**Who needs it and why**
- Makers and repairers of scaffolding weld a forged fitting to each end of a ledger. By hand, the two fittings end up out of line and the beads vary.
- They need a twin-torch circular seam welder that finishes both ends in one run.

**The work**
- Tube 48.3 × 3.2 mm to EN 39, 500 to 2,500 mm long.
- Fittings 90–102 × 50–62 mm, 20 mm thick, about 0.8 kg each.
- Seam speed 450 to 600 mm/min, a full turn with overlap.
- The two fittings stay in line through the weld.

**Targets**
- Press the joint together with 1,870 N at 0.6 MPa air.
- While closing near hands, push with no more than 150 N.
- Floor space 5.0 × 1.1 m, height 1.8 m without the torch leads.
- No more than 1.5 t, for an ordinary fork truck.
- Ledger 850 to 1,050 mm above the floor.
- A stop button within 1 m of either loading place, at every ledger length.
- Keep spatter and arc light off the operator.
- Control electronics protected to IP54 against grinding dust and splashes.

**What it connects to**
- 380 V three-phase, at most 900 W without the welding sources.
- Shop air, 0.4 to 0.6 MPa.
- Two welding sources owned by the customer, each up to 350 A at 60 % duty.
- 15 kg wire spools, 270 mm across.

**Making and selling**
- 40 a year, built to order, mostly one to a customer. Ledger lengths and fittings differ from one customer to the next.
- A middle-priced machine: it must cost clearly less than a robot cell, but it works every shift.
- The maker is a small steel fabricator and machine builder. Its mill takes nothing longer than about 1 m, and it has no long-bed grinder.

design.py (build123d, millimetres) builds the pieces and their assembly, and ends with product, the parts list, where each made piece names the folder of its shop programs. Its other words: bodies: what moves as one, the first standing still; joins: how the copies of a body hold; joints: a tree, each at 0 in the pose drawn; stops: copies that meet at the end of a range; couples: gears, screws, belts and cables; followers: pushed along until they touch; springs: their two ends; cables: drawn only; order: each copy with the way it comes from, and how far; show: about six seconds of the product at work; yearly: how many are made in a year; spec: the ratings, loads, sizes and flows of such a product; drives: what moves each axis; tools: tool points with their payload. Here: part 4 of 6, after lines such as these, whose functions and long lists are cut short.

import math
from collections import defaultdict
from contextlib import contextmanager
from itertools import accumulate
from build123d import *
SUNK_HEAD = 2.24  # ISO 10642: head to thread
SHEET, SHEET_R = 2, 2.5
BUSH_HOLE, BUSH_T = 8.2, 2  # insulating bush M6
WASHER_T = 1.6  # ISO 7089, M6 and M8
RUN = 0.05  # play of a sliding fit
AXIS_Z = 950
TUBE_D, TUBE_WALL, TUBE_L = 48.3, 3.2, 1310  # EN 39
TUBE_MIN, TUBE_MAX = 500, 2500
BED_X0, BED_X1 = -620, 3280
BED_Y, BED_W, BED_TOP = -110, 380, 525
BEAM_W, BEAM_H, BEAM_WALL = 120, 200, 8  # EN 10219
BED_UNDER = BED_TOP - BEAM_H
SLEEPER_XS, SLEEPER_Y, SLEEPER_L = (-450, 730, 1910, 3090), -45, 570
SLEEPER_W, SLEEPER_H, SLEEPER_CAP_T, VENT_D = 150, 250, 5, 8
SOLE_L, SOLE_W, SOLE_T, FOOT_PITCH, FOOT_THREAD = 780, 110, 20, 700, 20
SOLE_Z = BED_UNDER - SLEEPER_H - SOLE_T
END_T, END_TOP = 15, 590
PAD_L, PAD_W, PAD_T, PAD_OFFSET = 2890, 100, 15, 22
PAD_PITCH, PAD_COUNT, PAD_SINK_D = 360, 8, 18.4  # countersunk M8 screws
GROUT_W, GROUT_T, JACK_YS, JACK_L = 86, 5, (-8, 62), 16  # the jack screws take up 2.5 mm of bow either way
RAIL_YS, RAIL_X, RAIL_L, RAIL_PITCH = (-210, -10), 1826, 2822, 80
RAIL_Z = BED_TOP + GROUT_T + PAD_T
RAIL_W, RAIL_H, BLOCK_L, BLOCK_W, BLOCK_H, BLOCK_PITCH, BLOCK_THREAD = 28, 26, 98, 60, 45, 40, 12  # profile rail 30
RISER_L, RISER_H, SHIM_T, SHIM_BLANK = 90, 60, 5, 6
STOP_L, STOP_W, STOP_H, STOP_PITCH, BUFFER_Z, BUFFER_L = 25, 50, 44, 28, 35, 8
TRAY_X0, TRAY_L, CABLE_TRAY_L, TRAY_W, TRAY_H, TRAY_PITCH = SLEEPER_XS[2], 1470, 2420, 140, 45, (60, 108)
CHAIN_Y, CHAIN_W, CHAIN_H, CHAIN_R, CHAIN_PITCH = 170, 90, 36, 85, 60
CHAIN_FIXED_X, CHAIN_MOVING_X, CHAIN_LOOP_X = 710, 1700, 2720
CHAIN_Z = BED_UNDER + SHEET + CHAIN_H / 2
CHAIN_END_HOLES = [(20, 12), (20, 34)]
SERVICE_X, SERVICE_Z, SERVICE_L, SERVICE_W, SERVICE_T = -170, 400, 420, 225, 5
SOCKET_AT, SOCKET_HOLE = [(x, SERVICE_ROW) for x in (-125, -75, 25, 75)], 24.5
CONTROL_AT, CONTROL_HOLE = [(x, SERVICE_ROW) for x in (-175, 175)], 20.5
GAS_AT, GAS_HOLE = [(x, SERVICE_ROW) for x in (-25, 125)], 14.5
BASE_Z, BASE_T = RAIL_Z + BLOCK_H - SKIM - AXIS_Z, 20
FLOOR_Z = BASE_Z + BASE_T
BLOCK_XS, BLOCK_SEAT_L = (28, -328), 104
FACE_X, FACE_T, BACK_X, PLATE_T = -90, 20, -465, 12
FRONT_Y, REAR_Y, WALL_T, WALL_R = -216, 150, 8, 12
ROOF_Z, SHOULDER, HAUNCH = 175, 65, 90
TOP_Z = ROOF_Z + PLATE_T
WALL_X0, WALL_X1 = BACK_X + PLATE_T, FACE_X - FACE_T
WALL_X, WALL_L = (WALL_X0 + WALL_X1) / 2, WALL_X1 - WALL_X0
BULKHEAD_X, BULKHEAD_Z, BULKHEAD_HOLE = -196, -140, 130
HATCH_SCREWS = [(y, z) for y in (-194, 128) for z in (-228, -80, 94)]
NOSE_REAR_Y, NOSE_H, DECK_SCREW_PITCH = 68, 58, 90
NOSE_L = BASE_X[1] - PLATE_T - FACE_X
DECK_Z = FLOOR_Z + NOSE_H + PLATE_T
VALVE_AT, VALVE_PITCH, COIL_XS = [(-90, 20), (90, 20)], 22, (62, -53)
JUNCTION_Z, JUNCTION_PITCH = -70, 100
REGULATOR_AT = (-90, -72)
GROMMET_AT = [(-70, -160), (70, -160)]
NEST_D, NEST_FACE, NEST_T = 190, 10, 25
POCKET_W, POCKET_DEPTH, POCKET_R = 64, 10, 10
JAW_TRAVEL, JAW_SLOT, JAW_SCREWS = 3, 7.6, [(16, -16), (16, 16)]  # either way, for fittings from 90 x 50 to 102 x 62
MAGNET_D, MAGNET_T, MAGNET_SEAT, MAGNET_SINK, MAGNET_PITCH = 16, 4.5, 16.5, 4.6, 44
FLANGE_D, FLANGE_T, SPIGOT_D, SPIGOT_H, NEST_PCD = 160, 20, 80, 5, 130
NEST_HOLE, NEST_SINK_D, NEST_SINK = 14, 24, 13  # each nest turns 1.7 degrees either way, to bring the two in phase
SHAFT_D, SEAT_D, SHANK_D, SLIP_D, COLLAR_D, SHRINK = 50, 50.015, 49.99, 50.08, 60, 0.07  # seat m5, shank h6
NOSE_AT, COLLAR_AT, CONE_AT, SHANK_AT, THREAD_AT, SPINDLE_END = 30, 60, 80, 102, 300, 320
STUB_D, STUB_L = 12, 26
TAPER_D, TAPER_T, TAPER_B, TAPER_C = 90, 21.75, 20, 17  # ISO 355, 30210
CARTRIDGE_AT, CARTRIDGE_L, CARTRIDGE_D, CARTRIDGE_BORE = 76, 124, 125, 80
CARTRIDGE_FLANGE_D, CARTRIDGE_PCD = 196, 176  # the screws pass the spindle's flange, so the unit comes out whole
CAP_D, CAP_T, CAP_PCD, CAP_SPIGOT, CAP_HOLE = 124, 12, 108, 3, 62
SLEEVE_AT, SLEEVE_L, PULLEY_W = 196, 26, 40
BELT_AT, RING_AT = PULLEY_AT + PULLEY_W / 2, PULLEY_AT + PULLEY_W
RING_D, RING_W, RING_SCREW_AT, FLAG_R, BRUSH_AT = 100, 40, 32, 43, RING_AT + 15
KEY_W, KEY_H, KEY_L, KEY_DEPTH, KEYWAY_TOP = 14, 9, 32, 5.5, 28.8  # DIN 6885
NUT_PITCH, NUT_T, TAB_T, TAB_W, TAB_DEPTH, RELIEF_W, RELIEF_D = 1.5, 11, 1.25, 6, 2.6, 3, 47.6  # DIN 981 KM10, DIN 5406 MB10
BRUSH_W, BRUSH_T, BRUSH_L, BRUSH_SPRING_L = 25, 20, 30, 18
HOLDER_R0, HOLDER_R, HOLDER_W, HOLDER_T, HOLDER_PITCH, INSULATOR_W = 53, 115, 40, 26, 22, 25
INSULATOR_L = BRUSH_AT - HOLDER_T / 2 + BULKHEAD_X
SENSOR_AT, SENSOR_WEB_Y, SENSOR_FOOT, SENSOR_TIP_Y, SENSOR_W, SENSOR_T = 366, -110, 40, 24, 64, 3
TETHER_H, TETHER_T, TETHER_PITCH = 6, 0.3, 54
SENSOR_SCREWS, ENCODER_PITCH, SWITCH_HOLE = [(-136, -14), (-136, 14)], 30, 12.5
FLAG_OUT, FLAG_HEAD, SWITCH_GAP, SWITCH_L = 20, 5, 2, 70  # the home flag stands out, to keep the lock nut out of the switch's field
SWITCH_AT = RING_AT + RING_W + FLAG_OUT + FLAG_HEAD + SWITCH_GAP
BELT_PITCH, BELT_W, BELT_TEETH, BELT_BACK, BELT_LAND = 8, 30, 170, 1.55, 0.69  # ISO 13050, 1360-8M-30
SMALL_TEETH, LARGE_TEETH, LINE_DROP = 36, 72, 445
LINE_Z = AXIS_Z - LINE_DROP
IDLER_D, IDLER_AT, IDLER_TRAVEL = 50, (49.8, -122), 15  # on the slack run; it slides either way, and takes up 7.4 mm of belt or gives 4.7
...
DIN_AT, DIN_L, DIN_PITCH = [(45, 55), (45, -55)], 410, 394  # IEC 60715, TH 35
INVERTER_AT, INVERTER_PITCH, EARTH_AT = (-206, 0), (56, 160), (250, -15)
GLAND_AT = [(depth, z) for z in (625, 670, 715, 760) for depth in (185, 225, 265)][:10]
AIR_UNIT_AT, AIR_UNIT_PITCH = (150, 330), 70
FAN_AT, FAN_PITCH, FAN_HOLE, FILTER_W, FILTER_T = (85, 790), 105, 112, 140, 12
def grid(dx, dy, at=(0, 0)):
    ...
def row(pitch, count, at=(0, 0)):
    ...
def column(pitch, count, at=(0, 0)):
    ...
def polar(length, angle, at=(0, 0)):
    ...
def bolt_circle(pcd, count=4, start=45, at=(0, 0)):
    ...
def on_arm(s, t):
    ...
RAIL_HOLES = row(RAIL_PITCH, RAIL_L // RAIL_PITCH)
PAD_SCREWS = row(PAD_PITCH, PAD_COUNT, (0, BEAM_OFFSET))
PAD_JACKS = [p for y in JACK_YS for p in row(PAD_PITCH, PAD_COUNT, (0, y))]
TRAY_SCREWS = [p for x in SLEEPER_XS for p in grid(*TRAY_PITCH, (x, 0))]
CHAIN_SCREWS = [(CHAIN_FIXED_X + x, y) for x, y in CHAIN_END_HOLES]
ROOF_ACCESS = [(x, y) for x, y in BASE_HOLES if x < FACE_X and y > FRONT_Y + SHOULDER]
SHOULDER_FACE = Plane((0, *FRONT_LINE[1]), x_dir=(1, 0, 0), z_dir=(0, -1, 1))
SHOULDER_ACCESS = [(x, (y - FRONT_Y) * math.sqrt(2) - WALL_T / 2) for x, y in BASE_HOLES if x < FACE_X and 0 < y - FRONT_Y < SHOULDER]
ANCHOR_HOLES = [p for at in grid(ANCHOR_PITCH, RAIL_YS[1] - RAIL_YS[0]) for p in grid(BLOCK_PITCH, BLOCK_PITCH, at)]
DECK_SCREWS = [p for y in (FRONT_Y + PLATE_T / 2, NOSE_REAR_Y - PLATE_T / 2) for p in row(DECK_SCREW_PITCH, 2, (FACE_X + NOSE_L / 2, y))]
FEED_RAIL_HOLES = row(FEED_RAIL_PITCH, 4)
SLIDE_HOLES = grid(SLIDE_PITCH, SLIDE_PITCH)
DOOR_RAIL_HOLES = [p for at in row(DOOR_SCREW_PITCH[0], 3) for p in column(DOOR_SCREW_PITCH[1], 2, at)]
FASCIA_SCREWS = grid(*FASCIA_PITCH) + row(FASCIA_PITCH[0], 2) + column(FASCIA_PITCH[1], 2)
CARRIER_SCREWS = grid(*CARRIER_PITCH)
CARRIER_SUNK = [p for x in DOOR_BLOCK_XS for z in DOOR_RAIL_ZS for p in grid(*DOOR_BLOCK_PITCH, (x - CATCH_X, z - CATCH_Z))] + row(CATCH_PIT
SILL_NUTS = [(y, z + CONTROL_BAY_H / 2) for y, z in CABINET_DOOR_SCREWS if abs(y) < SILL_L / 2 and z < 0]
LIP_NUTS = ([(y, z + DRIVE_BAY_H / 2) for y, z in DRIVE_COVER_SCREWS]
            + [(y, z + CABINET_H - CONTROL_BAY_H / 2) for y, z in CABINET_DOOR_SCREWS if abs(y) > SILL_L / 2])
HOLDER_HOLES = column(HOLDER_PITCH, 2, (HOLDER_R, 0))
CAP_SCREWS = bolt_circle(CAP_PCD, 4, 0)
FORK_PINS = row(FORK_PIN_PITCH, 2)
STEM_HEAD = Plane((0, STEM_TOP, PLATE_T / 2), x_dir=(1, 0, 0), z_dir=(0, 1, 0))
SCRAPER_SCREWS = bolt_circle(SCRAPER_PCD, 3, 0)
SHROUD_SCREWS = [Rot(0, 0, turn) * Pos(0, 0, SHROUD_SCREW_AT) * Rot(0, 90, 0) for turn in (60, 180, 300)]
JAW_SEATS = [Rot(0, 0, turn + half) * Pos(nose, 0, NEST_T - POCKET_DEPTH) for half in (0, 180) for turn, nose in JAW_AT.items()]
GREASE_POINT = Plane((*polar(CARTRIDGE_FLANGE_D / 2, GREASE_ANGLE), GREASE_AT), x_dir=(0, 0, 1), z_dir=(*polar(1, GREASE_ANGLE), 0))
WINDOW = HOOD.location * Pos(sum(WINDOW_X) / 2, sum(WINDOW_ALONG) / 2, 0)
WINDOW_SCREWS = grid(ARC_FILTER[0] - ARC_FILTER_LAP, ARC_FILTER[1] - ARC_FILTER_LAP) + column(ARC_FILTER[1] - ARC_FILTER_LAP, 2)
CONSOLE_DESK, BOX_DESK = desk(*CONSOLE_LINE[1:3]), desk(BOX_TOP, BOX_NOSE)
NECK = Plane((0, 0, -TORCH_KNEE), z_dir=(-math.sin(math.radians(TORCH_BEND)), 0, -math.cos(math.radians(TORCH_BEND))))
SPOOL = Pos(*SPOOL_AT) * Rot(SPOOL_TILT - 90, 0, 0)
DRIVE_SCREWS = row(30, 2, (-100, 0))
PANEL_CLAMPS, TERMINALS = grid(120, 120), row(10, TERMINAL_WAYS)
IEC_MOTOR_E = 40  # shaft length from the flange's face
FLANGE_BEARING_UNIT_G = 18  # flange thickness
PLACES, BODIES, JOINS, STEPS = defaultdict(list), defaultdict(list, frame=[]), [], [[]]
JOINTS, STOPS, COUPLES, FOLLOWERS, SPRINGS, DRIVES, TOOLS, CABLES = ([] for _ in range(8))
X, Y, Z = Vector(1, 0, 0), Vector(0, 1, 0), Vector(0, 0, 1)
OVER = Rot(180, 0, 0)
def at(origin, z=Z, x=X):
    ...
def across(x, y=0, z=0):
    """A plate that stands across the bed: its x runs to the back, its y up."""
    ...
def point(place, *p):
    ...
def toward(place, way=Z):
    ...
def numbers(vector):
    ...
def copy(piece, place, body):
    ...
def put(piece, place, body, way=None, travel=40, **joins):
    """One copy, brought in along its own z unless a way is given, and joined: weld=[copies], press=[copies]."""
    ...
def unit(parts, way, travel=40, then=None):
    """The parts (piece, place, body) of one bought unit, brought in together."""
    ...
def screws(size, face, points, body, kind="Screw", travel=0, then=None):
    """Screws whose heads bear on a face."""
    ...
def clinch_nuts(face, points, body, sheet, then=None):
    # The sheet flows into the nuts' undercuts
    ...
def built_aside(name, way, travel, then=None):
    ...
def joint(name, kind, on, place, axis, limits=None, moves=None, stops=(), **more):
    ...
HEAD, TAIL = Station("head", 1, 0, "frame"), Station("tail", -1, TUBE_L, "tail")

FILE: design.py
def fit_bed():
    """MAG fillet welds, painted as one. On the levelled bed the pads are jacked into one plane within 0.05, screwed down and grouted.
    The front rail is set to a straightedge, and the rear one parallel to it within 0.04 with a dial on a carriage."""
    sleepers = []
    for x in SLEEPER_XS:
        sole = put("Sole plate", at((x, SLEEPER_Y, SOLE_Z), Z, Y), "frame")
        middle = Vector(x, SLEEPER_Y, BED_UNDER - SLEEPER_H / 2)
        sleepers.append(put("Sleeper", at(middle, Z, Y), "frame", weld=[sole]))
        for way in (Y, -Y):
            put("Sleeper cap", at(middle + way * SLEEPER_L / 2, way, Z.cross(way)), "frame", weld=sleepers[-1:])
    beams = [put("Bed beam", Pos(BED_X0, y, BED_TOP - BEAM_H / 2), "frame", weld=sleepers) for y, _ in row(BED_W - BEAM_W, 2, (BED_Y, 0))]
    put("Drive end plate", across(CABINET_X, BED_Y, LINE_Z), "frame", -X, weld=beams)
    put("Far end plate", across(BED_X1, BED_Y, LINE_Z), "frame", weld=beams)
    for beam, y in zip(beams, RAIL_YS):
        for x in BLOCK_XS:
            put("Riser", Pos(x, y, BED_TOP), "frame", weld=[beam])
    stand = put("Console stand", Pos(CONSOLE_X, STAND_Y, STAND_Z), "frame", -Y, weld=beams[:1])
    put("Stand plate", Pos(CONSOLE_X, STAND_Y, CONSOLE_Z - STAND_PLATE_T), "frame", weld=[stand])
    for place in STATIONS:
        post = put("Station post", place * Pos(0, STATION_OUT, -STAND_PLATE_T - STATION_POST_L), "frame", -Y, weld=beams[:1])
        put("Station plate", place * Pos(0, 0, -STAND_PLATE_T), "frame", weld=[post])
    put("Service plate", SERVICE, "frame", Y, weld=beams[1:])
    unit([("Fitting shim", Pos(x, y, BED_TOP + RISER_H), "frame") for x in BLOCK_XS for y in RAIL_YS], Z)
    feet = [p for x in SLEEPER_XS for p in column(FOOT_PITCH, 2, (x, SLEEPER_Y))]
    unit([("Levelling foot", Pos(*p), "frame") for p in feet], -Z, 70)
    for side, way in ((feet[::2], -Y), (feet[1::2], Y)):
        unit([("Nut M20", Pos(*p, SOLE_Z + SOLE_T), "frame") for p in side], Z, 90, way * 100)
    for piece, nut, points in (("Weld socket", "Weld socket nut", SOCKET_AT), ("Gas bulkhead", "Gas bulkhead nut", GAS_AT),
                               ("Control socket", "Control socket nut", CONTROL_AT)):
        unit([(piece, SERVICE * Pos(*p), "frame") for p in points], -Z, 50)
        unit([(nut, SERVICE * Pos(*p, SERVICE_T), "frame") for p in points], Z)
    for k, p in enumerate(SOCKET_AT, 1):
        put("Terminal boot", SERVICE * Pos(*p, SERVICE_T + 9), "frame", press=[f"Weld socket-{k}"])
    for piece, beam, y, turn in zip(("Rail pad", "Index pad"), beams, RAIL_YS, (180, 0)):
        seat = Pos(RAIL_X, y, BED_TOP) * Rot(0, 0, turn)
        with built_aside(piece.lower(), Z, 40):
            pad = put(piece, seat * Pos(0, 0, GROUT_T), "frame")
            screws(f"M8x{JACK_L}", seat * Pos(0, 0, JACK_L), PAD_JACKS, "frame", "Set screw", travel=25)
        screws("M8x30", seat * Pos(0, 0, GROUT_T + PAD_T - (PAD_SINK_D - 8 * SUNK_HEAD) / 2), PAD_SCREWS, "frame", "Countersunk screw")
        grout = copy("Pad grout", seat, "frame")
        STEPS[-1].append({"put": [grout], "in_place": "poured"})
        JOINS.extend([grout, other, "glue"] for other in (beam, pad))
        put("Bed rail", Pos(RAIL_X, y, RAIL_Z), "frame")
        screws("M8x25", Pos(RAIL_X, y, RAIL_Z + RAIL_H - 12), RAIL_HOLES, "frame")
    runners = [(TUBE_L - x, "tail") for x in BLOCK_XS] + [(x, "anchor") for x, _ in row(ANCHOR_PITCH, 2, (ANCHOR_X, 0))]
    blocks = [unit([("Bed block", Pos(x, y, RAIL_Z), body), *[("Block wiper", Pos(x, y, RAIL_Z) * Rot(0, 0, turn), body) for turn in (0, 180)]],
                   -X, x - RAIL_X + RAIL_L / 2 + BLOCK_L)[0] for x, body in runners[::-1] for y in RAIL_YS]
    buffers = []
    for way in (-X, X):
        for y in RAIL_YS:
            place = at(Vector(RAIL_X, y, RAIL_Z) + way * (RAIL_L + STOP_L) / 2, Z, -way)
            put("Rail stop", place, "frame")
            screws("M8x55", place * Pos(0, 0, STOP_H), column(STOP_PITCH, 2), "frame")
            buffers.append(put("Rubber buffer", place * across(STOP_L / 2, 0, BUFFER_Z), "frame"))
    # The pin locks the anchor every 45 mm; the clamp cylinder takes up the lengths between.
    joint("length", "slide", "frame", Pos(ANCHOR_X, BED_Y, RAIL_Z), X, [TUBE_MIN - TUBE_L, TUBE_MAX - TUBE_L], "anchor",
          [[blocks[-2], buffers[0]], [blocks[0], buffers[2]]], holds_by=["Anchor pin-1", "Index pad-1"], after={"anchor pin": PIN_LIFT})

def weld_frame(s):
    """MAG fillet welds from inside. Then the base is skimmed, and in one set-up square to it the spindle's seat is faced and bored
    and the hub's seat faced; powder coated with these masked."""
    base = put(f"{s.name.title()} base plate", s(Pos(0, 0, BASE_Z), BASE_T), s.body, Z)
    put("Hanger" if s is HEAD else "Tail hanger", s(across(-SLEEVE_AT, BED_Y, -LINE_DROP), PLATE_T), s.body, -Z, weld=[base])
    face = put(f"{s.name.title()} face plate", s(across(WALL_X1), FACE_T), s.body, Z, weld=[base])
    sides = [put("Nose side", s(at((FACE_X + NOSE_L / 2, y, FLOOR_Z), -Y), "x"), s.body, Z, weld=[base, face])
             for y in (FRONT_Y + PLATE_T, NOSE_REAR_Y)]
    put("Nose end", s(across(FACE_X + NOSE_L, 0, FLOOR_Z), PLATE_T), s.body, Z, weld=[base, *sides])
    walls = [put(f"{s.name.title()} front wall", Pos(s.origin), s.body, -Y, weld=[base, face]),
             put("Rear wall", s(Pos(WALL_X, 0, 0), "x"), s.body, Y, weld=[base, face])]
    put("Bulkhead", s(across(BULKHEAD_X), PLATE_T), s.body, -s.inward, WALL_L, weld=walls)
    back = put("Back plate", s(across(BACK_X), PLATE_T), s.body, -s.inward, weld=walls)
    put("Floor sheet", s(Pos(0, 0, FLOOR_Z - SHEET), SHEET), s.body, -Z, weld=[base, back])
    s.front = walls[0]
    s.roof = put("Roof plate", s(Pos(0, 0, ROOF_Z), PLATE_T), s.body, Z, weld=[face, back, walls[1]])
    if s is TAIL:
        put("Chain arm", Pos(CHAIN_MOVING_X, REAR_Y, CHAIN_Z + 2 * CHAIN_R + CHAIN_H / 2), s.body, Y, weld=walls[1:])
        with built_aside("button box", Z - Y, 60):
            shell = put("Button box shell", BOX, s.body)
            clinch_nuts(BOX * BOX_DESK.location * Pos(0, 0, -SHEET), grid(*BOX_PITCH), s.body, shell)
            cheeks = [put("Button box cheek", BOX * Pos(0, 0, -BOX_W / 2), s.body, -X, weld=[shell]),
                      put("Button box cheek", BOX * Pos(0, 0, BOX_W / 2 - SHEET), s.body, weld=[shell])]
        JOINS.extend([cheek, walls[0], "weld"] for cheek in cheeks)


def fit_magnet(piece, place, body):
    put(piece, place, body)
    put("Countersunk screw M3x8", place * Pos(0, 0, MAGNET_T - 0.2), body)


def insulated_screws(size, face, points, body, travel=0):
    unit([("Insulating bush", face * Pos(*p), body) for p in points], toward(face), travel or 20)
    unit([("Washer M6", face * Pos(*p, BUSH_T), body) for p in points], toward(face), travel or 20)
    screws(size, face * Pos(0, 0, BUSH_T + WASHER_T), points, body, travel=travel)


def fit_earth(place, body, nut=False):
    put("Earth washer", place, body)
    put("Earth lug", place * Pos(0, 0, 1), body)
    put("Nut M4" if nut else "Screw M4x6", place * Pos(0, 0, 2), body)


def fit_pulley(s, on, body, shaft, pulley, key_at, centre):
    put("Spacer sleeve", on(SLEEVE_AT), body, travel=150)
    put("Key 14x9x32", on(key_at) * at((SHAFT_D / 2 - KEY_DEPTH, 0, 0), X, Z), body, travel=12, press=[shaft])
    return put(pulley, s(across(-BELT_AT, *centre), 0), body, -s.inward, 125)


def lock(on, body):
    put("Tab washer", on, body, travel=50)
    put("Lock nut", on * Pos(0, 0, TAB_T), body, travel=50)


def fit_hub(s):
    with built_aside(f"{s.name} hub", s.inward, 120):
        housing, rings = put("Hub housing", s.line(LOWER_AT), s.body), []
        for depth, way in ((LOWER_AT, s.inward), (SLEEVE_AT - BALL_W, -s.inward)):
            outer, inner = unit([("Hub bearing outer ring", s.line(depth), s.body), ("Hub bearing inner ring", s.line(depth), s.hub)], way)
            JOINS.append([outer, housing, "press"])
            rings.append(inner)
            if depth == LOWER_AT:
                put("Hub spacer", s.line(LOWER_AT + BALL_W), s.hub, travel=60)
        s.sliding_hub = put("Sliding hub", s.line(0), s.hub, s.inward, 150, press=rings)
    screws("M6x25", s.line(SLEEVE_AT - 2 * PLATE_T) * OVER, bolt_circle(LOWER_PCD), s.body)
    s.small = fit_pulley(s, s.line, s.hub, s.sliding_hub, "Small pulley", HUB_KEY_AT, (BED_Y, -LINE_DROP))
    lock(s.line(RING_AT), s.hub)
    if s is TAIL:  # the hub that slides
        mouth = s.line(HUB_AT) * OVER
        put("Hub scraper", mouth, s.hub)
        screws("M3x8", mouth * Pos(0, 0, SHEET), SCRAPER_SCREWS, s.hub)
    s.idler = s.axis(PLATE_T - BULKHEAD_X, *IDLER_AT, x=Y)
    unit([("Tensioner plate", s.idler * Pos(0, 0, -PLATE_T), s.body)], -s.inward, then=[Y * -50, s.inward * -300])
    unit([("Washer M8", s.idler * Pos(*p), s.body) for p in row(IDLER_PITCH, 2)], -s.inward)
    screws("M8x25", s.idler * Pos(0, 0, WASHER_T), row(IDLER_PITCH, 2), s.body)
    s.belt = copy("Timing belt", s(across(-BELT_AT), 0), s.body)
    # The slack belt is looped through the base plate. A new one goes in through the parted coupling at the head,
    # and over the line shaft's far end at the tail.
    STEPS[-1].append({"put": [s.belt], "in_place": "threaded"})
    joint(s.hub, "hinge", s.body, s.line(SLEEVE_AT), X)


def fit_cap(s, end, mouth):
    with built_aside(f"{s.name} {end} cap", -s.inward, 300):
        cap = put("Bearing cap", mouth, s.body)
        put("Shaft seal", mouth, s.body, -toward(mouth), press=[cap])


def fit_nest(s):
    nest = s.axis(NEST_FACE + NEST_T, x=Y) * OVER
    s.nest = put("Nest", nest, s.spindle)
    seat = nest * Pos(0, 0, NEST_T - NEST_SINK)
    unit([("Washer M10", seat * Pos(*p), s.spindle) for p in bolt_circle(NEST_PCD)], s.inward)
    screws("M10x30", seat * Pos(0, 0, 2), bolt_circle(NEST_PCD), s.spindle, travel=60)
    for p in row(MAGNET_PITCH, 2):  # 28 N keeps a fitting of 8 N in place, and a hand draws the welded ledger off it
        fit_magnet("Nest magnet", nest * Pos(*p, NEST_T - POCKET_DEPTH - MAGNET_SINK), s.spindle)
    for k, seat in enumerate(JAW_SEATS, 1):
        body, face = f"{s.name} jaw {k}", nest * seat * Pos(0, 0, POCKET_DEPTH)
        jaw = put("Nest jaw", nest * seat, body)
        unit([("Washer M6", face * Pos(*p), s.spindle) for p in JAW_SCREWS], s.inward)
        screw, _ = screws("M6x20", face * Pos(0, 0, WASHER_T), JAW_SCREWS, s.spindle)
        joint(body, "slide", s.spindle, face, toward(face, X), [-JAW_TRAVEL, JAW_TRAVEL], stops=[[jaw, screw]] * 2, holds_by=[jaw, s.nest])


def fit_spindle(s):
    """The spindle goes into its housing, and comes out for a new seal, with flange, front cap and front cone on it."""
    flange, rear_end = s.axis(CARTRIDGE_AT, x=Y), s.axis(CARTRIDGE_AT + CARTRIDGE_L)
    front, rear = s.axis(CONE_AT + TAPER_T) * OVER, s.axis(SLEEVE_AT - TAPER_T)
    with built_aside(f"{s.name} spindle unit", s.inward, 280):
        housing = put("Spindle housing", flange, s.body)
        put("Grease nipple", flange * GREASE_POINT.location, s.body)
        for seat in (front, rear):
            put("Spindle bearing cup", seat, s.body, press=[housing])
        with built_aside(f"{s.name} spindle shaft", s.inward, 280):
            s.shaft = put("Spindle", s.axis(0), s.spindle)
            put("Spindle flange", s.axis(NOSE_AT), s.spindle, s.inward, press=[s.shaft])  # shrunk on hot and trued on the spindle
            fit_cap(s, "front", flange * OVER)
            put("Spindle bearing cone", front, s.spindle, -s.inward, 280, press=[s.shaft])
        screws("M6x25", flange * OVER * Pos(0, 0, CAP_T), CAP_SCREWS, s.body, travel=60)
        put("Spindle bearing cone", rear, s.spindle, travel=180)
        fit_cap(s, "rear", rear_end)
        screws("M6x25", rear_end * Pos(0, 0, CAP_T), CAP_SCREWS, s.body)
    screws("M8x30", flange * OVER, bolt_circle(CARTRIDGE_PCD, 6, 0), s.body, travel=120)
    s.large = fit_pulley(s, s.axis, s.spindle, s.shaft, "Large pulley", BELT_AT, (0, 0))
    put("Return ring", s.axis(RING_AT), s.spindle, travel=90)
    lock(s.axis(RING_AT + RING_W), s.spindle)
    for turn in (90, 180):
        put("Set screw M8x20", s.axis(RING_AT + RING_SCREW_AT) * Rot(0, 0, turn) * across(SHANK_D / 2 + 20), s.spindle, travel=30)
    roller = s.axis(BELT_AT - BELT_W / 2 - 2, *IDLER_AT)
    unit([("Tensioner axle", s.idler, s.body), ("Tensioner roller", roller, f"{s.name} tensioner")], -s.inward, 80)
    screws("M10x65", roller * Pos(0, 0, BELT_W + 7), [(0, 0)], s.body)
    fit_nest(s)
    for radial in (Y, Z):
        foot = s.axis(-BULKHEAD_X, x=radial)
        holder = foot * Pos(0, 0, INSULATOR_L)
        unit([("Brush insulator", foot * Pos(HOLDER_R, 0, 0), s.body)], -s.inward, 300)
        spring = holder * across(RING_D / 2 + BRUSH_L, 0, HOLDER_T / 2)
        unit([("Brush holder", holder, s.body), ("Brush", holder * Pos(0, 0, HOLDER_T / 2), s.body), ("Brush spring", spring, s.body)], -s.inward,
             240)
        insulated_screws("M6x110", holder * Pos(0, 0, HOLDER_T), HOLDER_HOLES, s.body, 320)
    joint(s.spindle, "hinge", s.body, s.axis(CONE_AT), X)
    joint(f"{s.name} tensioner", "hinge", s.body, roller, X)


def fit_guard(s):
    with built_aside(f"{s.name} belt guard", -s.inward, 250):
        guard = put("Belt guard", s(across(-SLEEVE_AT - GUARD_L / 2, BED_Y, -LINE_DROP), 0), s.body)
        end = put("Belt guard end", s(across(-SLEEVE_AT - GUARD_L - SHEET, BED_Y, -LINE_DROP), SHEET), s.body, -s.inward, weld=[guard])
        put("Nut cover", s.line(SLEEVE_AT + GUARD_L + SHEET), s.body, weld=[end])
        for y, z in GUARD_SCREWS:
            put("Belt guard post", s.axis(SLEEVE_AT, BED_Y + y, z - LINE_DROP), s.body, s.inward, GUARD_L, weld=[end])
    for y, z in GUARD_SCREWS:
        put("Screw M6x80", s.axis(SLEEVE_AT + GUARD_L + SHEET, BED_Y + y, z - LINE_DROP), s.body, travel=90)
    if s is HEAD:
        shroud = s.line(SLEEVE_AT + GUARD_L + 3 * SHEET)
        put("Coupling guard", shroud, s.body)
        for place in SHROUD_SCREWS:
            put("Set screw M4x5", shroud * place * Pos(0, 0, NUT_COVER_D / 2 + 5), s.body, travel=10)


def fit_sensors(s):
    flag = s.axis(RING_AT + RING_W) * Pos(0, -FLAG_R)
    with built_aside("home flag", -s.inward, 200):
        put("Screw M5x30", flag * Pos(0, 0, FLAG_OUT), s.spindle)
        put("Nut M5", flag, s.spindle, s.inward)
    leg, back = s.axis(SENSOR_AT), s.axis(SENSOR_AT - TETHER_H)
    with built_aside("sensors", -s.inward, 300):
        put("Sensor bracket", s.axis(-BULKHEAD_X), s.body)
        put("Home switch", s.axis(SWITCH_AT, -FLAG_R), s.body, travel=60)
        put("Home switch nut", leg * Pos(0, -FLAG_R, SENSOR_T), s.body)
        put("Home switch nut", leg * Pos(0, -FLAG_R, 0) * OVER, s.body, travel=60)
        with built_aside("encoder", s.inward, 40):
            unit([("Encoder", back, s.body), ("Encoder shaft", back, s.spindle)], s.inward)
            put("Encoder tether", back, s.body)
            screws("M3x6", back * Pos(0, 0, TETHER_T), row(ENCODER_PITCH, 2), s.body)
        screws("M3x6", leg * OVER * Pos(0, 0, TETHER_T), row(TETHER_PITCH, 2), s.body)
        put("Set screw M4x5", back * across(STUB_D / 2 + 5, 0, -35), s.spindle, travel=20)
    screws("M6x16", s.axis(SENSOR_T - BULKHEAD_X), [(z, y) for y, z in SENSOR_SCREWS], s.body, travel=300)


def fit_clamp(s):
    face = s.axis(-BACK_X, CLAMP_Y, CLAMP_Z, x=Y)
    with built_aside("clamp cylinder", X, 280):
        cylinder = unit([("Clamp cylinder", face, "tail"), ("Clamp rod", face * Pos(0, 0, CLAMP_TRAVEL), "anchor")], X)
        put("Cylinder plate", face, "tail", travel=200)
        screws("M8x25", face * Pos(0, 0, PLATE_T), grid(CLAMP_TIES, CLAMP_TIES), "tail")
    screws("M8x20", face * Pos(0, 0, PLATE_T), grid(*CLAMP_PLATE_PITCH), "tail")
    # At 0 the work stops the tailstock, 5 mm before the piston's end; without work it runs on by that much.
    # It travels both ways at 0.045 MPa: at most 140 N on the piston, less 60 N or more of friction.
    joint("clamp", "slide", "anchor", face, X, [0, CLAMP_TRAVEL], "tail", after={"tail feed": FEED_TRAVEL})
    DRIVES.append({"joint": "clamp", "by": cylinder[::-1], "rated": 1250, "peak": 1870, "speed": 100})  # bore 63 at 0.4 and 0.6 MPa


def fit_anchor():
    under, shoulder_x = Pos(ANCHOR_X, BED_Y, RAIL_Z + BLOCK_H), TUBE_L - BACK_X + CLAMP_SHOULDER + CLAMP_TRAVEL
    top, lug_x = RAIL_Z + BLOCK_H + ANCHOR_T, shoulder_x + ROD_COLLAR_T
    shoulder = across(shoulder_x, CLAMP_Y, AXIS_Z + CLAMP_Z)
    put("Rod bush", shoulder, "anchor")
    with built_aside("anchor", X, 60):
        plate = put("Anchor plate", under, "anchor")
        put("Anchor boss", Pos(ANCHOR_X, PIN_Y, RAIL_Z + BLOCK_H) * OVER, "anchor", weld=[plate])
        lug = put("Anchor lug", across(lug_x, CLAMP_Y, top), "anchor", Z, weld=[plate])
        for y, _ in row(GUSSET_PITCH, 2, (CLAMP_Y + WALL_T / 2, 0)):
            put("Anchor gusset", at((lug_x + LUG_T, y, top), -Y), "anchor", Z, weld=[plate, lug])
    screws("M8x16", under * Pos(0, 0, ANCHOR_T - ANCHOR_SINK), ANCHOR_HOLES, "anchor", travel=150, then=X * 400)
    nut_seat = shoulder * Pos(0, 0, 2 * ROD_BUSH_L)
    put("Rod bush", nut_seat * OVER, "anchor", X)
    # The nut, with thread lock, clamps both bushes against the rod's shoulder, and leaves the lug free between their collars.
    put("Rod nut M16", nut_seat, "anchor")
    put("Anchor pin", Pos(ANCHOR_X, PIN_Y, top) * OVER, "anchor pin", Z, PIN_L + 6)
    joint("anchor pin", "slide", "anchor", Pos(ANCHOR_X, PIN_Y, top), Z, [0, PIN_LIFT], lifts_off=True)


def fit_support(s):
    body = f"{s.name} support"
    with built_aside(f"{s.name} deck", s.inward, 60):
        deck = put("Deck", s(Pos(0, 0, DECK_Z - PLATE_T), PLATE_T), s.body, Z)
        ribs = [put("Support rib", s(at((0, y, DECK_Z), -Y), WALL_T), s.body, Z, weld=[deck])
                for y in (WALL_T - SUPPORT_ARM_W / 2, SUPPORT_ARM_W / 2)]
        put("Support arm", s(Pos(0, 0, DECK_Z + SUPPORT_ARM_H - SUPPORT_FOOT_T)), s.body, weld=ribs)
    unit([("Screw M6x25", s(Pos(*p, DECK_Z)), s.body) for p in DECK_SCREWS], Z, 100, Y * -400)
    sole = s(Pos(SUPPORT_X, 0, SUPPORT_Z - SUPPORT_FOOT_T))
    put("Support pad", sole * Pos(0, 0, -SUPPORT_PAD_T), s.body)
    with built_aside(f"{s.name} support post", Z, 40):
        foot = put("Support foot", sole, s.body)
        upright = put("Support upright", s(across(SUPPORT_X - PLATE_T, 0, SUPPORT_Z), "x"), s.body, Z, weld=[foot])
    insulated_screws("M6x25", sole * Pos(0, 0, SUPPORT_FOOT_T), grid(*SUPPORT_FOOT_PITCH), s.body)

    # The stem stands on a jack screw, which sets its height; two screws then clamp it.
    head = s(Pos(SUPPORT_X + SUPPORT_JACK_AT[0], 0, STEM_Z - SUPPORT_JACK_L)) * OVER
    jack = put(f"Hex bolt M8x{SUPPORT_JACK_L}", head, f"{s.name} jack", travel=SUPPORT_JACK_L)
    joint(f"{s.name} jack", "screw", s.body, head, Z, [360 * end / SUPPORT_JACK_PITCH for end in (SUPPORT_JACK_OUT, SUPPORT_RANGE[1])],
          pitch=SUPPORT_JACK_PITCH, comes_out=True)
    back, face = s(across(SUPPORT_X), "x"), s(across(SUPPORT_X + PLATE_T), "x")
    stem, clamps = put("Support stem", back, body), [(0, z) for z in SUPPORT_SCREW_ZS]
    unit([("Washer M8", face * Pos(*p), s.body) for p in clamps], s.inward)
    low, high = screws("M8x25", face * Pos(0, 0, WASHER_T), clamps, s.body)
    joint(body, "slide", s.body, face, Z, list(SUPPORT_RANGE), stops=[[stem, high], [stem, low]], holds_by=[stem, upright])
    FOLLOWERS.append({"joint": body, "between": [stem, jack], "toward": -1})

    # The spring holds the fork up against its screws' heads under the longest tube, 51 N, and gives when a clamped tube runs out.
    saddle, top = f"{s.name} fork", back * STEM_HEAD.location
    spring, fork = put("Fork spring", top, body), put("Support fork", back, saddle, Z)
    pin, _ = unit([("Shoulder screw", top * Pos(*p), body) for p in FORK_PINS], Z, 50)
    joint(saddle, "slide", body, top, Z, [-FORK_GIVE, 0], stops=[[fork, stem], [fork, pin]])
    SPRINGS.append({"copy": spring, "from": [body, numbers(top.position)], "to": [saddle, numbers(point(top, 0, 0, FORK_SPRING_L))]})
    for k, p in enumerate(row(2 * ROLLER_Y, 2, (0, -ROLLER_Y))):
        seat, roller = face * Pos(*p, ROLLER_GAP), f"{s.name} roller {k + 1}"
        put("Roller bush", face * Pos(*p), saddle)
        unit([("Roller inner ring", seat, saddle), ("Roller outer ring", seat, roller)], s.inward)
        put("Large washer M8", seat * Pos(0, 0, ROLLER_W), saddle)
        screws("M8x30", seat * Pos(0, 0, ROLLER_W + 2), [(0, 0)], saddle)
        joint(roller, "hinge", saddle, seat, X)


def fit_slide(name, place, carrier, setting, after, grip="Star knob"):
    """A dovetail trim slide on the body that carries it; gives the top of its saddle."""
    base = put("Slide base", place, carrier)
    screws("M5x20", place * Pos(0, 0, SLIDE_SINK_FLOOR), SLIDE_HOLES, carrier, travel=60, then=Z * 400)
    along, saddle, knob = toward(place, X), place * Pos(setting, 0, 0), f"{name} knob"
    rider = put("Slide saddle", saddle, name, along, SLIDE_L)
    gib = put("Slide gib", saddle, name, along, SLIDE_L)
    for piece, y, points in (("Set screw M4x16", GIB_TIP + 16, GIB_SCREWS), ("Nut M4", GIB_SIDE, GIB_SCREWS),
                             ("Slide lock", GIB_TIP + 16, [GIB_LOCK])):
        unit([(piece, saddle * at((x, y, z), Y), name) for x, z in points], toward(place, Y), 12)
    nut = put("Slide nut", saddle, name, press=[rider])
    end = place * at((SLIDE_L / 2, 0, TRIM_AXIS), X, Z)
    screw = put("Slide screw", end, knob, travel=SLIDE_L + 10)
    clip = end * Pos(0, 0, -SLIDE_L - END_PLAY - CLIP_GROOVE_W + RUN) * Rot(0, 0, 180)
    put("E-clip", clip, knob, toward(place), 15, snap=[screw])
    put("Washer M8", end, knob)
    put(grip, end * Pos(0, 0, WASHER_T), knob)
    put("Set screw M4x5", end * across(TRIM_D / 2 + 5 - RUN / 2, 0, WASHER_T + 6), knob, travel=10)
    joint(name, "slide", carrier, saddle, along, [-SLIDE_TRAVEL / 2 - setting, SLIDE_TRAVEL / 2 - setting], stops=[[nut, base]] * 2,
          holds_by=[gib, base], after=after)
    joint(knob, "hinge", carrier, end, along)
    COUPLES.append({"follows": name, "drive": knob, "ratio": -TRIM_PITCH / 360, "between": [nut, screw]})
    return saddle * Pos(0, 0, SLIDE_H)


def fit_torch_arm(s):
    feed, up = f"{s.name} feed", Vector(0, *polar(1, FEED_ANGLE))
    square = X.cross(up)

    def on_slope(height, along, t):
        return s(at((FACE_X + height, *on_arm(along, t)), X, up))

    with built_aside(f"{s.name} arm", Z, 40):
        foot = put("Arm foot", s(Pos(0, 0, TOP_Z), PLATE_T), s.body, Z)
        cheek = put("Arm rail cheek", s(across(FACE_X - CHEEK_T), CHEEK_T), s.body, Z, weld=[foot])
        strips = [put(piece, s(across(FACE_X - ARM_W + STRIP_T), ARM_W - CHEEK_T - STRIP_T), s.body, -s.inward, weld=[cheek])
                  for piece in ("Arm front strip", "Arm rear strip")]
        outer = put("Arm outer cheek", s(across(FACE_X - ARM_W), STRIP_T), s.body, -s.inward, weld=[foot, *strips])
        put("Arm end plate", s(at((FACE_X, *on_arm(ARM_L, 0)), up, square), ARM_END_T), s.body, up, weld=[cheek, outer, *strips])
    unit([("Screw M10x25", s(Pos(*p, ARM_Z)), s.body) for p in ARM_SCREWS], Z, 30)
    rail = on_slope(0, FEED_RAIL_S, FEED_RAIL_T)
    put("Feed rail", rail, s.body)
    screws("M5x20", rail * Pos(0, 0, 9), FEED_RAIL_HOLES, s.body, travel=100, then=Z * 400)
    put("Feed block", on_slope(0, FEED_BLOCK_S, FEED_RAIL_T), feed, -up, 100)
    stop = on_slope(0, FEED_STOP_S, FEED_RAIL_T)
    put("Feed stop", stop, s.body)
    screws("M5x55", stop * Pos(0, 0, FEED_STOP_H), column(ROD_LUG_PITCH, 2), s.body)
    tip = FEED_PLATE[0][0] - FEED_STOP_S
    stop_screw = put("Set screw M8x50", stop * at((tip - 50, 0, FEED_STOP_SCREW_H), -X, Z), s.body, travel=60)
    put("Nut M8", stop * at((-ROD_LUG_W / 2, 0, FEED_STOP_SCREW_H), -X, Z), s.body)
    with built_aside(f"{s.name} feed plate", s.inward, 40):
        carrier = put("Feed plate", s(across(FACE_X + FEED_BLOCK_H), FEED_PLATE_T), feed, s.inward)
        lug = on_slope(FEED_BLOCK_H, ROD_LUG_S, ROD_T) * OVER
        put("Rod lug", lug, feed)
        screws("M5x30", lug * Pos(0, 0, ROD_LUG_H), column(ROD_LUG_PITCH, 2), feed)
    screws("M5x16", on_slope(FEED_BLOCK_H + FEED_PLATE_T, FEED_BLOCK_S, FEED_RAIL_T), grid(*FEED_BLOCK_PITCH), feed)
    s.cylinder = s(at((FACE_X + ROD_H, *on_arm(ARM_L + ARM_END_T, ROD_T)), -up, -square))
    put("Rod nut M10", s(at((FACE_X + ROD_H, *on_arm(ROD_LUG_S + ROD_LUG_W / 2, ROD_T)), up)), feed, square)
    put("Feed cylinder nut", s.cylinder * Pos(0, 0, ARM_END_T) * Rot(0, 0, 90), s.body, square)
    cap, _, _, rod = unit([*[(f"Feed cylinder {part}", s.cylinder, s.body) for part in ("cap", "barrel", "end")],
                           ("Feed rod", s.cylinder * Pos(0, 0, FEED_TRAVEL), feed)], up, 170)
    joint(feed, "slide", s.body, rail, up, [0, FEED_TRAVEL], stops=[[carrier, stop_screw]])
    DRIVES.append({"joint": feed, "by": [cap, rod], "rated": 275, "peak": 415, "speed": 150})  # bore 32, rod side, at 0.4 and 0.6 MPa

    raised = {feed: FEED_TRAVEL}
    lift_x = FACE_X + FEED_BLOCK_H + FEED_PLATE_T
    lift, cross, along, tilt = (f"{s.name} {axis}" for axis in ("trim z", "trim y", "trim x", "tilt"))
    fit_slide(lift, s(at((lift_x, *LIFT_AT), X, Z)), feed, LIFT_SET, raised, "Long star knob")
    height = LIFT_AT[1] + LIFT_SET
    top = fit_slide(cross, s(at((lift_x + SLIDE_H, LIFT_AT[0], height), X, -Y)), lift, CROSS_SET, raised)
    corner = Vector(lift_x + 2 * SLIDE_H, LIFT_AT[0] - CROSS_SET + SLIDE_W - SADDLE_L / 2, height)
    put("Slide angle", s(at(corner, -Z), 0), cross, s.inward)
    screws("M5x20", top * Pos(0, 0, ANGLE_T), SLIDE_HOLES, cross)
    middle = corner + Vector(2 * ANGLE_T + SLIDE_L / 2, -ANGLE_T, 0)
    top = fit_slide(along, s(at(middle, -Y)), cross, ALONG_SET, raised, "Trim collar")
    plate = at(middle + Vector(ALONG_SET, -SLIDE_H, 0), -Y)
    hanger = put("Torch plate", s(plate, TORCH_PLATE_T), along, -Y)
    screws("M5x20", top * Pos(0, 0, TORCH_PLATE_T), SLIDE_HOLES, along)
    pivot = Pos(point(plate, *TORCH_PIVOT, TORCH_PLATE_T + TORCH_CLAMP_BACK)) * Rot(0, TORCH_TILT, 0)
    seat = s(pivot, "x")
    s.torch = s(pivot * Rot(0, 0, TORCH_SWIVEL))
    with built_aside(f"{s.name} torch", Z - Y * 2, 80):
        clamp = put("Torch clamp", seat, tilt)
        torch, nozzle = unit([("Torch", s.torch, tilt), ("Torch nozzle", s.torch * NECK.location, tilt)], -toward(seat), 130)
        JOINS.append([torch, clamp, "clamp"])
        screws("M6x40", seat * across(TORCH_CLAMP_W / 2), [(PINCH_Y, sum(TORCH_CLAMP_Z) / 2)], tilt)
    back = seat * at((0, TORCH_CLAMP_BACK + TORCH_PLATE_T, 0), Y, Z)
    put("Washer M8", back, tilt)
    screws("M8x25", back * Pos(0, 0, WASHER_T), [(0, 0)], tilt)
    put("Washer M6", back * Pos(TILT_R, 0, 0), tilt)
    (pin,) = screws("M6x25", back * Pos(0, 0, WASHER_T), [(TILT_R, 0)], tilt)
    joint(tilt, "hinge", along, back, Y, [-TILT_RANGE, TILT_RANGE], stops=[[pin, hanger]] * 2, holds_by=[clamp, hanger], after=raised)
    TOOLS.append({"on": nozzle, "at": numbers(point(s.torch * NECK.location, 0, 0, TORCH_REACH + 11)), "payload_kg": 1})  # the pull of its lead


def fit_feeder(s):
    s.feeder = Pos(*POST_AT, FEEDER_Z) * Rot(0, -FEEDER_TILT, 0)
    with built_aside(f"{s.name} feeder post", Z, 40):
        foot = put("Post foot", s(Pos(*POST_AT, TOP_Z)), s.body)
        post = put("Feeder post", s(Pos(*POST_AT, TOP_Z + POST_FOOT_T)), s.body, weld=[foot])
        put("Feeder shelf", s(s.feeder * Pos(0, 0, -SHELF_T - SHELF_PAD_T)), s.body, weld=[post])
    screws("M8x20", s(Pos(*POST_AT, TOP_Z + POST_FOOT_T)), grid(POST_PITCH, POST_PITCH), s.body)
    s.feeder = place = s(s.feeder)
    put("Feeder pad", place * Pos(0, 0, -SHELF_PAD_T), s.body)
    with built_aside(f"{s.name} feeder", toward(place), 40):
        unit([("Feeder frame", place, s.body), ("Spool hub", place, s.body)], toward(place))
        put("Feeder drive", place, s.body)
        screws("M6x16", place * OVER, DRIVE_SCREWS, s.body)
        screws("M10x25", place * at((SPOOL_AT[0], -70, SPOOL_AT[2] - 5), -Y), [(0, 0)], s.body)
        put("Torch connector", place * across(-24, 0, OUTLET_Z), s.body)
    insulated_screws("M6x20", place * Pos(0, 0, 4), SHELF_SCREWS, s.body)
    spool, body = place * SPOOL, f"{s.name} spool"
    unit([("Wire spool", spool, body), ("Wire coil", spool * Pos(0, 0, 6), body)], toward(spool), 130)
    put("Spool nut", spool * Pos(0, 0, SPOOL_W + 0.1), s.body)
    joint(body, "hinge", s.body, spool, toward(spool))


def fit_shield(s):
    """On the machine every screw is driven from the front; the shield goes on last, and comes off by the twelve screws in its face."""
    door, inside = f"{s.name} shield", DOOR_Y + SHEET
    face = s(at((CATCH_X, FRONT_Y - CARRIER_T, CATCH_Z), -Y))
    with built_aside(f"{door} carrier", -Y, 60):
        put("Shield carrier", face * OVER, s.body)
        put("Shield catch", face, s.body)
        for way in (X, -X):
            fit_magnet("Pot magnet", face * at(way * CATCH_L / 2 + Z * CATCH_MAGNET_H, way, Z), s.body)
        blocks = unit([("Shield block", s(at((x, inside, z), Y)), s.body) for z in DOOR_RAIL_ZS for x in DOOR_BLOCK_XS], -Y)
        screws("M5x16", face * OVER * Pos(0, 0, CARRIER_T - 0.2), CARRIER_SUNK, s.body, "Countersunk screw")
    screws("M6x16", face, CARRIER_SCREWS, s.body)
    put("Shield switch", s.switch, s.body)
    screws("M4x20", s.switch * Pos(0, 0, SHIELD_SWITCH_SEAT), column(SHIELD_SWITCH_PITCH, 2), s.body)
    rails = [s(at((DOOR_RAIL_X - s.slid, inside, z), Y)) for z in DOOR_RAIL_ZS]
    unit([("Shield rail", rail, door) for rail in rails], s.inward, DOOR_RAIL_L + DOOR_BLOCK)
    with built_aside(door, -Y, 22, [s.inward * (s.slid + 10), Y * -400]):  # welded inside, then coated
        sheet = put(door.capitalize(), Pos(s.point(-s.slid, DOOR_Y, 0)), door, -Y)
        rim = put("Shield rim", s(across(DOOR_X1 - RIM_T - s.slid, DOOR_Y), RIM_T), door, s.inward, weld=[sheet])
        put("Hood cheek", s(across(DOOR_X0 - s.slid, DOOR_Y), SHEET), door, -s.inward, weld=[sheet])
        put("Shield rib", s(Pos(RIB_X - s.slid, inside + RIB_T / 2, RIB_Z)), door, Y, weld=[sheet])
        wing = put("Wing rim", s(at((WING_X - s.slid, inside + RIM_DEPTH, WING_Z), -Y), RIM_DEPTH), door, Y, weld=[sheet])
        seat = s(at((RIB_X - s.slid, inside + RIB_T, SHIELD_SWITCH_Z), Y))
        put("Shield switch actuator", seat, door)
        screws("M4x20", seat * Pos(0, 0, SHIELD_SWITCH_SEAT), column(SHIELD_SWITCH_PITCH, 2), door)
        window = s(Pos(-s.slid, DOOR_Y, 0) * WINDOW)
        clinch_nuts(window * Pos(0, 0, -SHEET), WINDOW_SCREWS, door, sheet)
        put("Arc filter", window, door)
        screws("M5x10", window * Pos(0, 0, ARC_FILTER_T), WINDOW_SCREWS, door, "Button screw")
    for rail in rails:
        screws("M5x10", rail * Pos(0, 0, -SHEET) * OVER, DOOR_RAIL_HOLES, door, "Button screw")
    # A magnet, 0.5 short of the rim, holds it at either end.
    joint(door, "slide", s.body, rail, -s.inward, [-s.slid, DOOR_TRAVEL - s.slid], stops=[[wing, blocks[3]], [rim, blocks[2]]])

def fit_plugs(s):
    for p in [*ROOF_ACCESS, BOX_WAY]:
        put("Roof grommet" if s is TAIL and p == BOX_WAY else "Hole plug", s(Pos(*p, TOP_Z)), s.body, travel=15, press=[s.roof])
    for p in SHOULDER_ACCESS:
        put("Hole plug", s(SHOULDER_FACE.location * Pos(*p)), s.body, travel=15, press=[s.front])


def fit_services(s):
    s.wall = wall = at(s.point(WALL_X, REAR_Y, 0), Y, -X)
    for valve, p in zip(["Solenoid valve"] if s is HEAD else ["Clamp valve", "Solenoid valve", "Clamp regulator"], [*VALVE_AT, REGULATOR_AT]):
        put(valve, wall * Pos(*p), s.body)
        screws("M4x30", wall * Pos(*p, 22), row(VALVE_PITCH, 2), s.body)
    put("Junction box", wall * Pos(0, JUNCTION_Z), s.body)
    screws("M4x30", wall * Pos(0, JUNCTION_Z, 22), row(JUNCTION_PITCH, 2), s.body)
    for p in GROMMET_AT:
        put("Grommet", wall * Pos(*p), s.body, snap=["Rear wall-1" if s is HEAD else "Rear wall-2"])
    put("Hatch cover", s(across(BACK_X - SHEET), SHEET), s.body, -s.inward)
    unit([("Button screw M5x10", s.axis(SHEET - BACK_X, *p), s.body) for p in HATCH_SCREWS], -s.inward, 15)
    if s is HEAD:
        way = s.axis(-BACK_X, CLAMP_Y, CLAMP_Z, x=Y)
        put("Blanking plate", way, s.body)
        screws("M8x12", way * Pos(0, 0, SHEET), grid(*CLAMP_PLATE_PITCH), s.body)


def fit_key(kind, place, body):
    """A 22 mm lamp, push button or emergency stop in a panel whose face is the place."""
    if "lamp" in kind or "stop" in kind:
        put(kind, place, body, travel=50)
        put("Lamp nut" if "lamp" in kind else "Emergency stop contacts", place, body, -toward(place), 45 if "lamp" in kind else 20)
    else:
        unit([("Button bezel", place, body), (kind, place, body)], toward(place))
        put("Contact block", place, body, -toward(place), 20)


def fit_fascia(piece, desk_place, keys, points, body, screen=False):
    face = desk_place * Pos(0, 0, SHEET)
    with built_aside(piece.lower(), toward(face), 70):
        put(piece, desk_place, body)
        for kind, x, y in keys:
            fit_key(kind, face * Pos(x, y), body)
        if screen:
            place = face * Pos(*SCREEN_AT)
            JOINS.append([*unit([("Operator panel", place, body), ("Touch screen", place * Pos(0, 0, 3), body)], toward(face)), "glue"])
            back = place * Pos(0, 0, -32) * OVER
            unit([("Panel clamp", back * Pos(x, y) * Rot(0, 0, 180 * (y < 0)), body) for x, y in PANEL_CLAMPS], toward(back))
            screws("M4x8", back * Pos(0, 0, 2), PANEL_CLAMPS, body)
    screws("M5x10", face, points, body, "Button screw")


def fit_terminals(wall, body, way_out):
    unit([("Terminal strip", wall, body)], -Y, 30, way_out)
    screws("M4x8", wall * Pos(0, 0, -SHEET) * OVER, row(TERMINAL_PITCH, 2), body)


def fit_console():
    with built_aside("console", Z, 40):  # TIG, corners dressed
        shell = put("Console shell", CONSOLE, "frame")
        clinch_nuts(CONSOLE * CONSOLE_DESK.location * Pos(0, 0, -SHEET), FASCIA_SCREWS, "frame", shell)
        clinch_nuts(Pos(CONSOLE_X, STAND_Y + STAND_PLATE_Y, CONSOLE_Z + SHEET) * OVER, grid(*STAND_PITCH), "frame", shell)
        cheeks = [put("Console cheek", CONSOLE * Pos(0, 0, z), "frame", way, weld=[shell])
                  for z, way in ((-CONSOLE_W / 2, -X), (CONSOLE_W / 2 - SHEET, X))]
        put("Console back", at((CONSOLE_X, CONSOLE_BACK_Y, CONSOLE_Z), Y, -X), "frame", weld=cheeks)
        fit_terminals(CONSOLE_TERMINALS, "frame", Y * -300)
        entry = Pos(CONSOLE_X, STAND_Y, CONSOLE_Z + SHEET)
        unit([("Cable gland", entry, "frame")], Z, 200, Y * -300)
        unit([("Gland nut", entry * Pos(0, 0, -SHEET) * OVER, "frame")], -Z)  # it stands in the stand plate's hole
    screws("M5x12", Pos(CONSOLE_X, STAND_Y + STAND_PLATE_Y, CONSOLE_Z - STAND_PLATE_T) * OVER, grid(*STAND_PITCH), "frame")
    put("Console gasket", CONSOLE * CONSOLE_DESK.location, "frame", glue=[shell])
    fit_fascia("Console fascia", CONSOLE * CONSOLE_DESK.location * Pos(0, 0, GASKET_SET), CONSOLE_KEYS, FASCIA_SCREWS, "frame", screen=True)


def fit_button_box():
    fit_terminals(BOX_TERMINALS, "tail", Z * 40 - Y * 200)
    fit_fascia("Button box fascia", BOX * BOX_DESK.location, BOX_KEYS, grid(*BOX_PITCH), "tail")


def fit_stop_stations():
    for place in STATIONS:
        put("Station box", place, "frame")
        screws("M4x20", place * Pos(0, 0, 14), grid(*STATION_PITCH), "frame", travel=70)
        for kind, p in STATION_KEYS.items():
            unit([(piece, place * Pos(*p, STATION_H), "frame") for piece in ["Button bezel"] * ("button" in kind) + [kind]], Z)


def fit_line_shaft():
    shaft = put("Line shaft", across(LINE_X0, BED_Y, LINE_Z), "line shaft", travel=LINE_X1 - LINE_X0)
    end = at((BED_X1 + END_T, BED_Y, LINE_Z), X, Z)
    *_, ring = unit([("End bearing housing", end, "frame"), ("End bearing outer ring", end, "frame"), ("End bearing inner ring", end, "line shaft")],
                    X, 90)
    unit([("Washer M14", end * Pos(*p, FLANGE_BEARING_UNIT_G), "frame") for p in grid(UNIT_PITCH, UNIT_PITCH)], X)
    screws("M14x35", end * Pos(0, 0, FLANGE_BEARING_UNIT_G + 2.5), grid(UNIT_PITCH, UNIT_PITCH), "frame")
    put("End journal", end, "line shaft", travel=90, press=[ring])  # a light press fit, locked by the bearing's own two grub screws
    put("Set screw M8x12", end * across(HEX_AF / 2 + 12, 0, JOURNAL_L + JOURNAL_COLLAR_T / 2), "line shaft")
    COUPLES.extend([{"follows": "line shaft", "drive": HEAD.spindle, "between": [HEAD.small, HEAD.large], "belt": HEAD.belt},
                    {"follows": TAIL.hub, "drive": "line shaft", "ratio": 1, "between": [TAIL.sliding_hub, shaft]},  # a sliding hexagon
                    {"follows": TAIL.spindle, "drive": TAIL.hub, "between": [TAIL.large, TAIL.small], "belt": TAIL.belt}])


def fit_coupling(shoulder):
    """Reducer and head hub each keep their own line; the coupling takes up to 3 mm between them."""
    def key(place, length, z, shaft):
        put(f"Key 8x7x{length}", place * at((REDUCER_BORE / 2 - STUB_KEY_DEPTH, 0, z), X, Z), "line shaft", press=[shaft])

    reach = COUPLING_DISC_L / 2 + COUPLING_HUB_L
    driving, driven = at((COUPLING_X - reach, BED_Y, LINE_Z), X, Z), at((COUPLING_X + reach, BED_Y, LINE_Z), -X, -Y)
    with built_aside("drive shaft", -X, LINE_X0 - CABINET_X + 10):
        shaft = put("Reducer shaft", shoulder, "line shaft")
        for length, z in REDUCER_SHAFT_KEYS:
            key(shoulder, length, z, shaft)
        unit([("Coupling hub", driving, "line shaft"), ("Coupling disc", driving * Pos(0, 0, COUPLING_HUB_L), "line shaft"),
              ("Coupling hub", driven, "line shaft")], X)
        with built_aside("drive stub", X, 40):
            key(driven, COUPLING_KEY_L, COUPLING_KEY_AT, put("Drive stub", driven, "line shaft"))
        for hub in (driving, driven):
            put("Set screw M8x20", hub * Rot(0, 0, 180) * across((REDUCER_BORE - RUN) / 2 + 20, 0, COUPLING_KEY_AT), "line shaft")


def fit_cabinet():
    shoulder = REDUCER * Pos(0, 0, REDUCER_MID - REDUCER_SLEEVE / 2) * Rot(0, 0, 90)
    fit_coupling(shoulder)
    panel, foot = at((CABINET_X - SHEET, CABINET_Y, PANEL_Z), -X, -Y), at((CABINET_X - CABINET_DEPTH, CABINET_Y, BED_UNDER), -X, -Y)
    mouth = foot * Pos(0, CABINET_H - CONTROL_BAY_H / 2)
    with built_aside("cabinet", -X, 200):  # TIG, corners dressed
        shell = put("Cabinet shell", Pos(CABINET_X, CABINET_Y, BED_UNDER), "frame")
        put("Cabinet partition", PARTITION * Pos(0, 0, -SHEET), "frame", Z, CONTROL_BAY_H + 10, weld=[shell])
        for face, points, way in ((panel, grid(*PANEL_PITCH), Z), (foot, [p for p in LIP_NUTS if p[1] > DRIVE_BAY_H], Z),
                                  (foot, [p for p in LIP_NUTS if p[1] < DRIVE_BAY_H], -Z), (CABINET_REAR, row(AIR_UNIT_PITCH, 2, AIR_UNIT_AT), -Z)):
            clinch_nuts(face * Pos(0, 0, -SHEET), points, "frame", shell, way * CABINET_H)
        put("Cabinet doubler", across(DOUBLER_X), "frame", -Z, CABINET_H, weld=[shell])
        for name, turn in (("lower sill", 0), ("upper sill", 180)):
            place = mouth * Rot(0, 0, turn) * Pos(0, -CONTROL_BAY_H / 2, -SHEET)
            with built_aside(name, -X, 40):
                sill = put("Cabinet sill", place, "frame", weld=[shell])
                clinch_nuts(place, SILL_NUTS, "frame", sill)
        for z, way in ((-SHEET, -Z), (CABINET_H, Z)):
            put("Cabinet lid", Pos(CABINET_X - CABINET_DEPTH / 2, CABINET_Y, BED_UNDER + z), "frame", way, weld=[shell])
    screws("M8x20", at((DOUBLER_X, 0, 0), -X, Z), [(z, y) for y, z in CABINET_SCREWS], "frame", then=Y * 40 - X * 320)
    for place in EARTHS[:2]:
        fit_earth(place, "frame")
    unit([("Cabinet fan", CABINET_REAR * Pos(*FAN_AT, -SHEET) * OVER, "frame")], -Y, 35, X * -300)
    outlet = CABINET_REAR * Pos(*FAN_AT, -CABINET_W) * OVER
    for place in (CABINET_REAR * Pos(*FAN_AT), outlet):  # the fan blows filtered air in, and keeps the bay above the room's pressure
        put("Air filter", place, "frame")
        screws("M4x20", place * Pos(0, 0, FILTER_T), grid(FAN_PITCH, FAN_PITCH), "frame")
    unit([("Nut M4", outlet * Pos(*p, -SHEET) * OVER, "frame") for p in grid(FAN_PITCH, FAN_PITCH)], Y, 40, Z * -20 - X * 320)
    put("Air unit", CABINET_REAR * Pos(*AIR_UNIT_AT), "frame")
    screws("M5x10", CABINET_REAR * Pos(*AIR_UNIT_AT, 3), row(AIR_UNIT_PITCH, 2), "frame")
    unit([("Cable gland", CABINET_REAR * Pos(*p), "frame") for p in GLAND_AT], Y)
    unit([("Gland nut", CABINET_REAR * Pos(*p, -SHEET) * OVER, "frame") for p in GLAND_AT], -Y, 40, X * -300)
    unit([("Cable gland", PARTITION * Pos(*p), "frame") for p in PARTITION_GLANDS], Z, 50, X * -100)
    unit([("Gland nut", PARTITION * Pos(*p, -SHEET) * OVER, "frame") for p in PARTITION_GLANDS], -Z, 20, X * -100)
    _, wheel, worm = unit([("Reducer case", REDUCER, "frame"), ("Reducer wheel", shoulder * Pos(0, 0, REDUCER_SLEEVE / 2), "line shaft"),
                           ("Reducer worm", MOTOR, "worm")], -X, 320)
    screws("M8x30", across(BED_X0, BED_Y, LINE_Z), bolt_circle(REDUCER_PCD), "frame")
    put("Shaft end washer", shoulder * Pos(0, 0, REDUCER_SLEEVE), "line shaft")
    put("Lock washer M10", shoulder * Pos(0, 0, REDUCER_SLEEVE + 3), "line shaft")  # the key carries the torque, not the screw
    screws("M10x20", shoulder * Pos(0, 0, REDUCER_SLEEVE + 4), [(0, 0)], "line shaft")
    stator, _, rotor = unit([("Motor housing", MOTOR, "frame"), ("Motor cowl", MOTOR, "frame"), ("Motor rotor", MOTOR, "motor rotor")],
                            Z, IEC_MOTOR_E + 2, X * -320)
    screws("M6x20", MOTOR * Pos(0, 0, 10), bolt_circle(MOTOR_PCD), "frame", "Hex bolt")
    for body in ("worm", "motor rotor"):
        joint(body, "hinge", "frame", MOTOR, Z)
    COUPLES.extend([{"follows": "worm", "drive": "line shaft", "ratio": REDUCER_RATIO, "between": [worm, wheel], "unit": True},
                    {"follows": "motor rotor", "drive": "worm", "ratio": 1, "between": [rotor, worm]}])  # a key in the hollow worm
    # One motor turns both spindles, 10 rpm at 1400 rpm. Its gearing could give 460 N m; the inverter limits that to what the belts carry.
    DRIVES.append({"joint": HEAD.spindle, "by": [stator, rotor], "rated": 110, "peak": 165, "speed": 60})
    plate = panel * Pos(0, 0, PANEL_GAP)
    unit([("Panel spacer", panel * Pos(*p), "frame") for p in grid(*PANEL_PITCH)], -X)
    with built_aside("mounting panel", -X, 320):
        put("Mounting panel", plate, "frame")
        for (x, y), modules in zip(DIN_AT, DIN_ROWS):
            rail = put("DIN rail", PANEL * Pos(x, y), "frame")
            screws("M4x8", PANEL * Pos(x, y, 1), row(DIN_PITCH, 2), "frame")
            x -= sum(MODULES[name][0] + 1 for name in modules) / 2
            for name in modules:
                put(name, PANEL * Pos(x + MODULES[name][0] / 2, y), "frame", snap=[rail])
                x += MODULES[name][0] + 1
        fit_earth(PANEL * Pos(*EARTH_AT), "frame")
        put("Inverter", PANEL * Pos(*INVERTER_AT), "frame")
        screws("M4x8", PANEL * Pos(*INVERTER_AT, 4), grid(*INVERTER_PITCH), "frame")
    screws("M5x20", PANEL, grid(*PANEL_PITCH), "frame")
    put("Isolator handle", ISOLATOR, "frame")
    unit([("Isolator contacts", ISOLATOR, "frame")], Y, 35, X * -300)
    put("Cover gasket", mouth, "frame", glue=[shell])
    with built_aside("cabinet cover", -X, 40):
        put("Cabinet cover", mouth * Pos(0, 0, GASKET_SET), "frame")
        screws("M4x8", mouth * Pos(0, 0, GASKET_SET + SHEET), [COVER_EARTH], "frame")
        fit_earth(EARTHS[2], "frame", nut=True)
    screws("M5x10", mouth * Pos(0, 0, GASKET_SET + SHEET), CABINET_DOOR_SCREWS, "frame", "Button screw")
    put("Drive cover", foot * Pos(0, DRIVE_BAY_H / 2), "frame")
    screws("M5x10", foot * Pos(0, DRIVE_BAY_H / 2, SHEET), DRIVE_COVER_SCREWS, "frame", "Button screw")


def fit_chain():
    put("Cable tray", Pos(TRAY_X0 - CABLE_TRAY_L, CHAIN_Y, BED_UNDER), "frame", Y, 200)
    put("Chain tray", Pos(TRAY_X0, CHAIN_Y, BED_UNDER), "frame", Y, 200)
    screws("M5x10", Pos(0, CHAIN_Y, BED_UNDER + SHEET), TRAY_SCREWS, "frame", "Button screw")
    STEPS[-1].append({"put": [copy("Drag chain fixed run", CHAIN, "frame"), copy("Drag chain moving run", CHAIN, "tail")], "in_place": "threaded"})
    screws("M5x16", Pos(0, CHAIN_Y, BED_UNDER + SHEET + 5), CHAIN_SCREWS, "frame")
    screws("M5x12", Pos(CHAIN_MOVING_X, CHAIN_Y, CHAIN_Z + 2 * CHAIN_R + CHAIN_H / 2 - 5) * OVER, [(x, -y) for x, y in CHAIN_END_HOLES], "tail",
           travel=60)
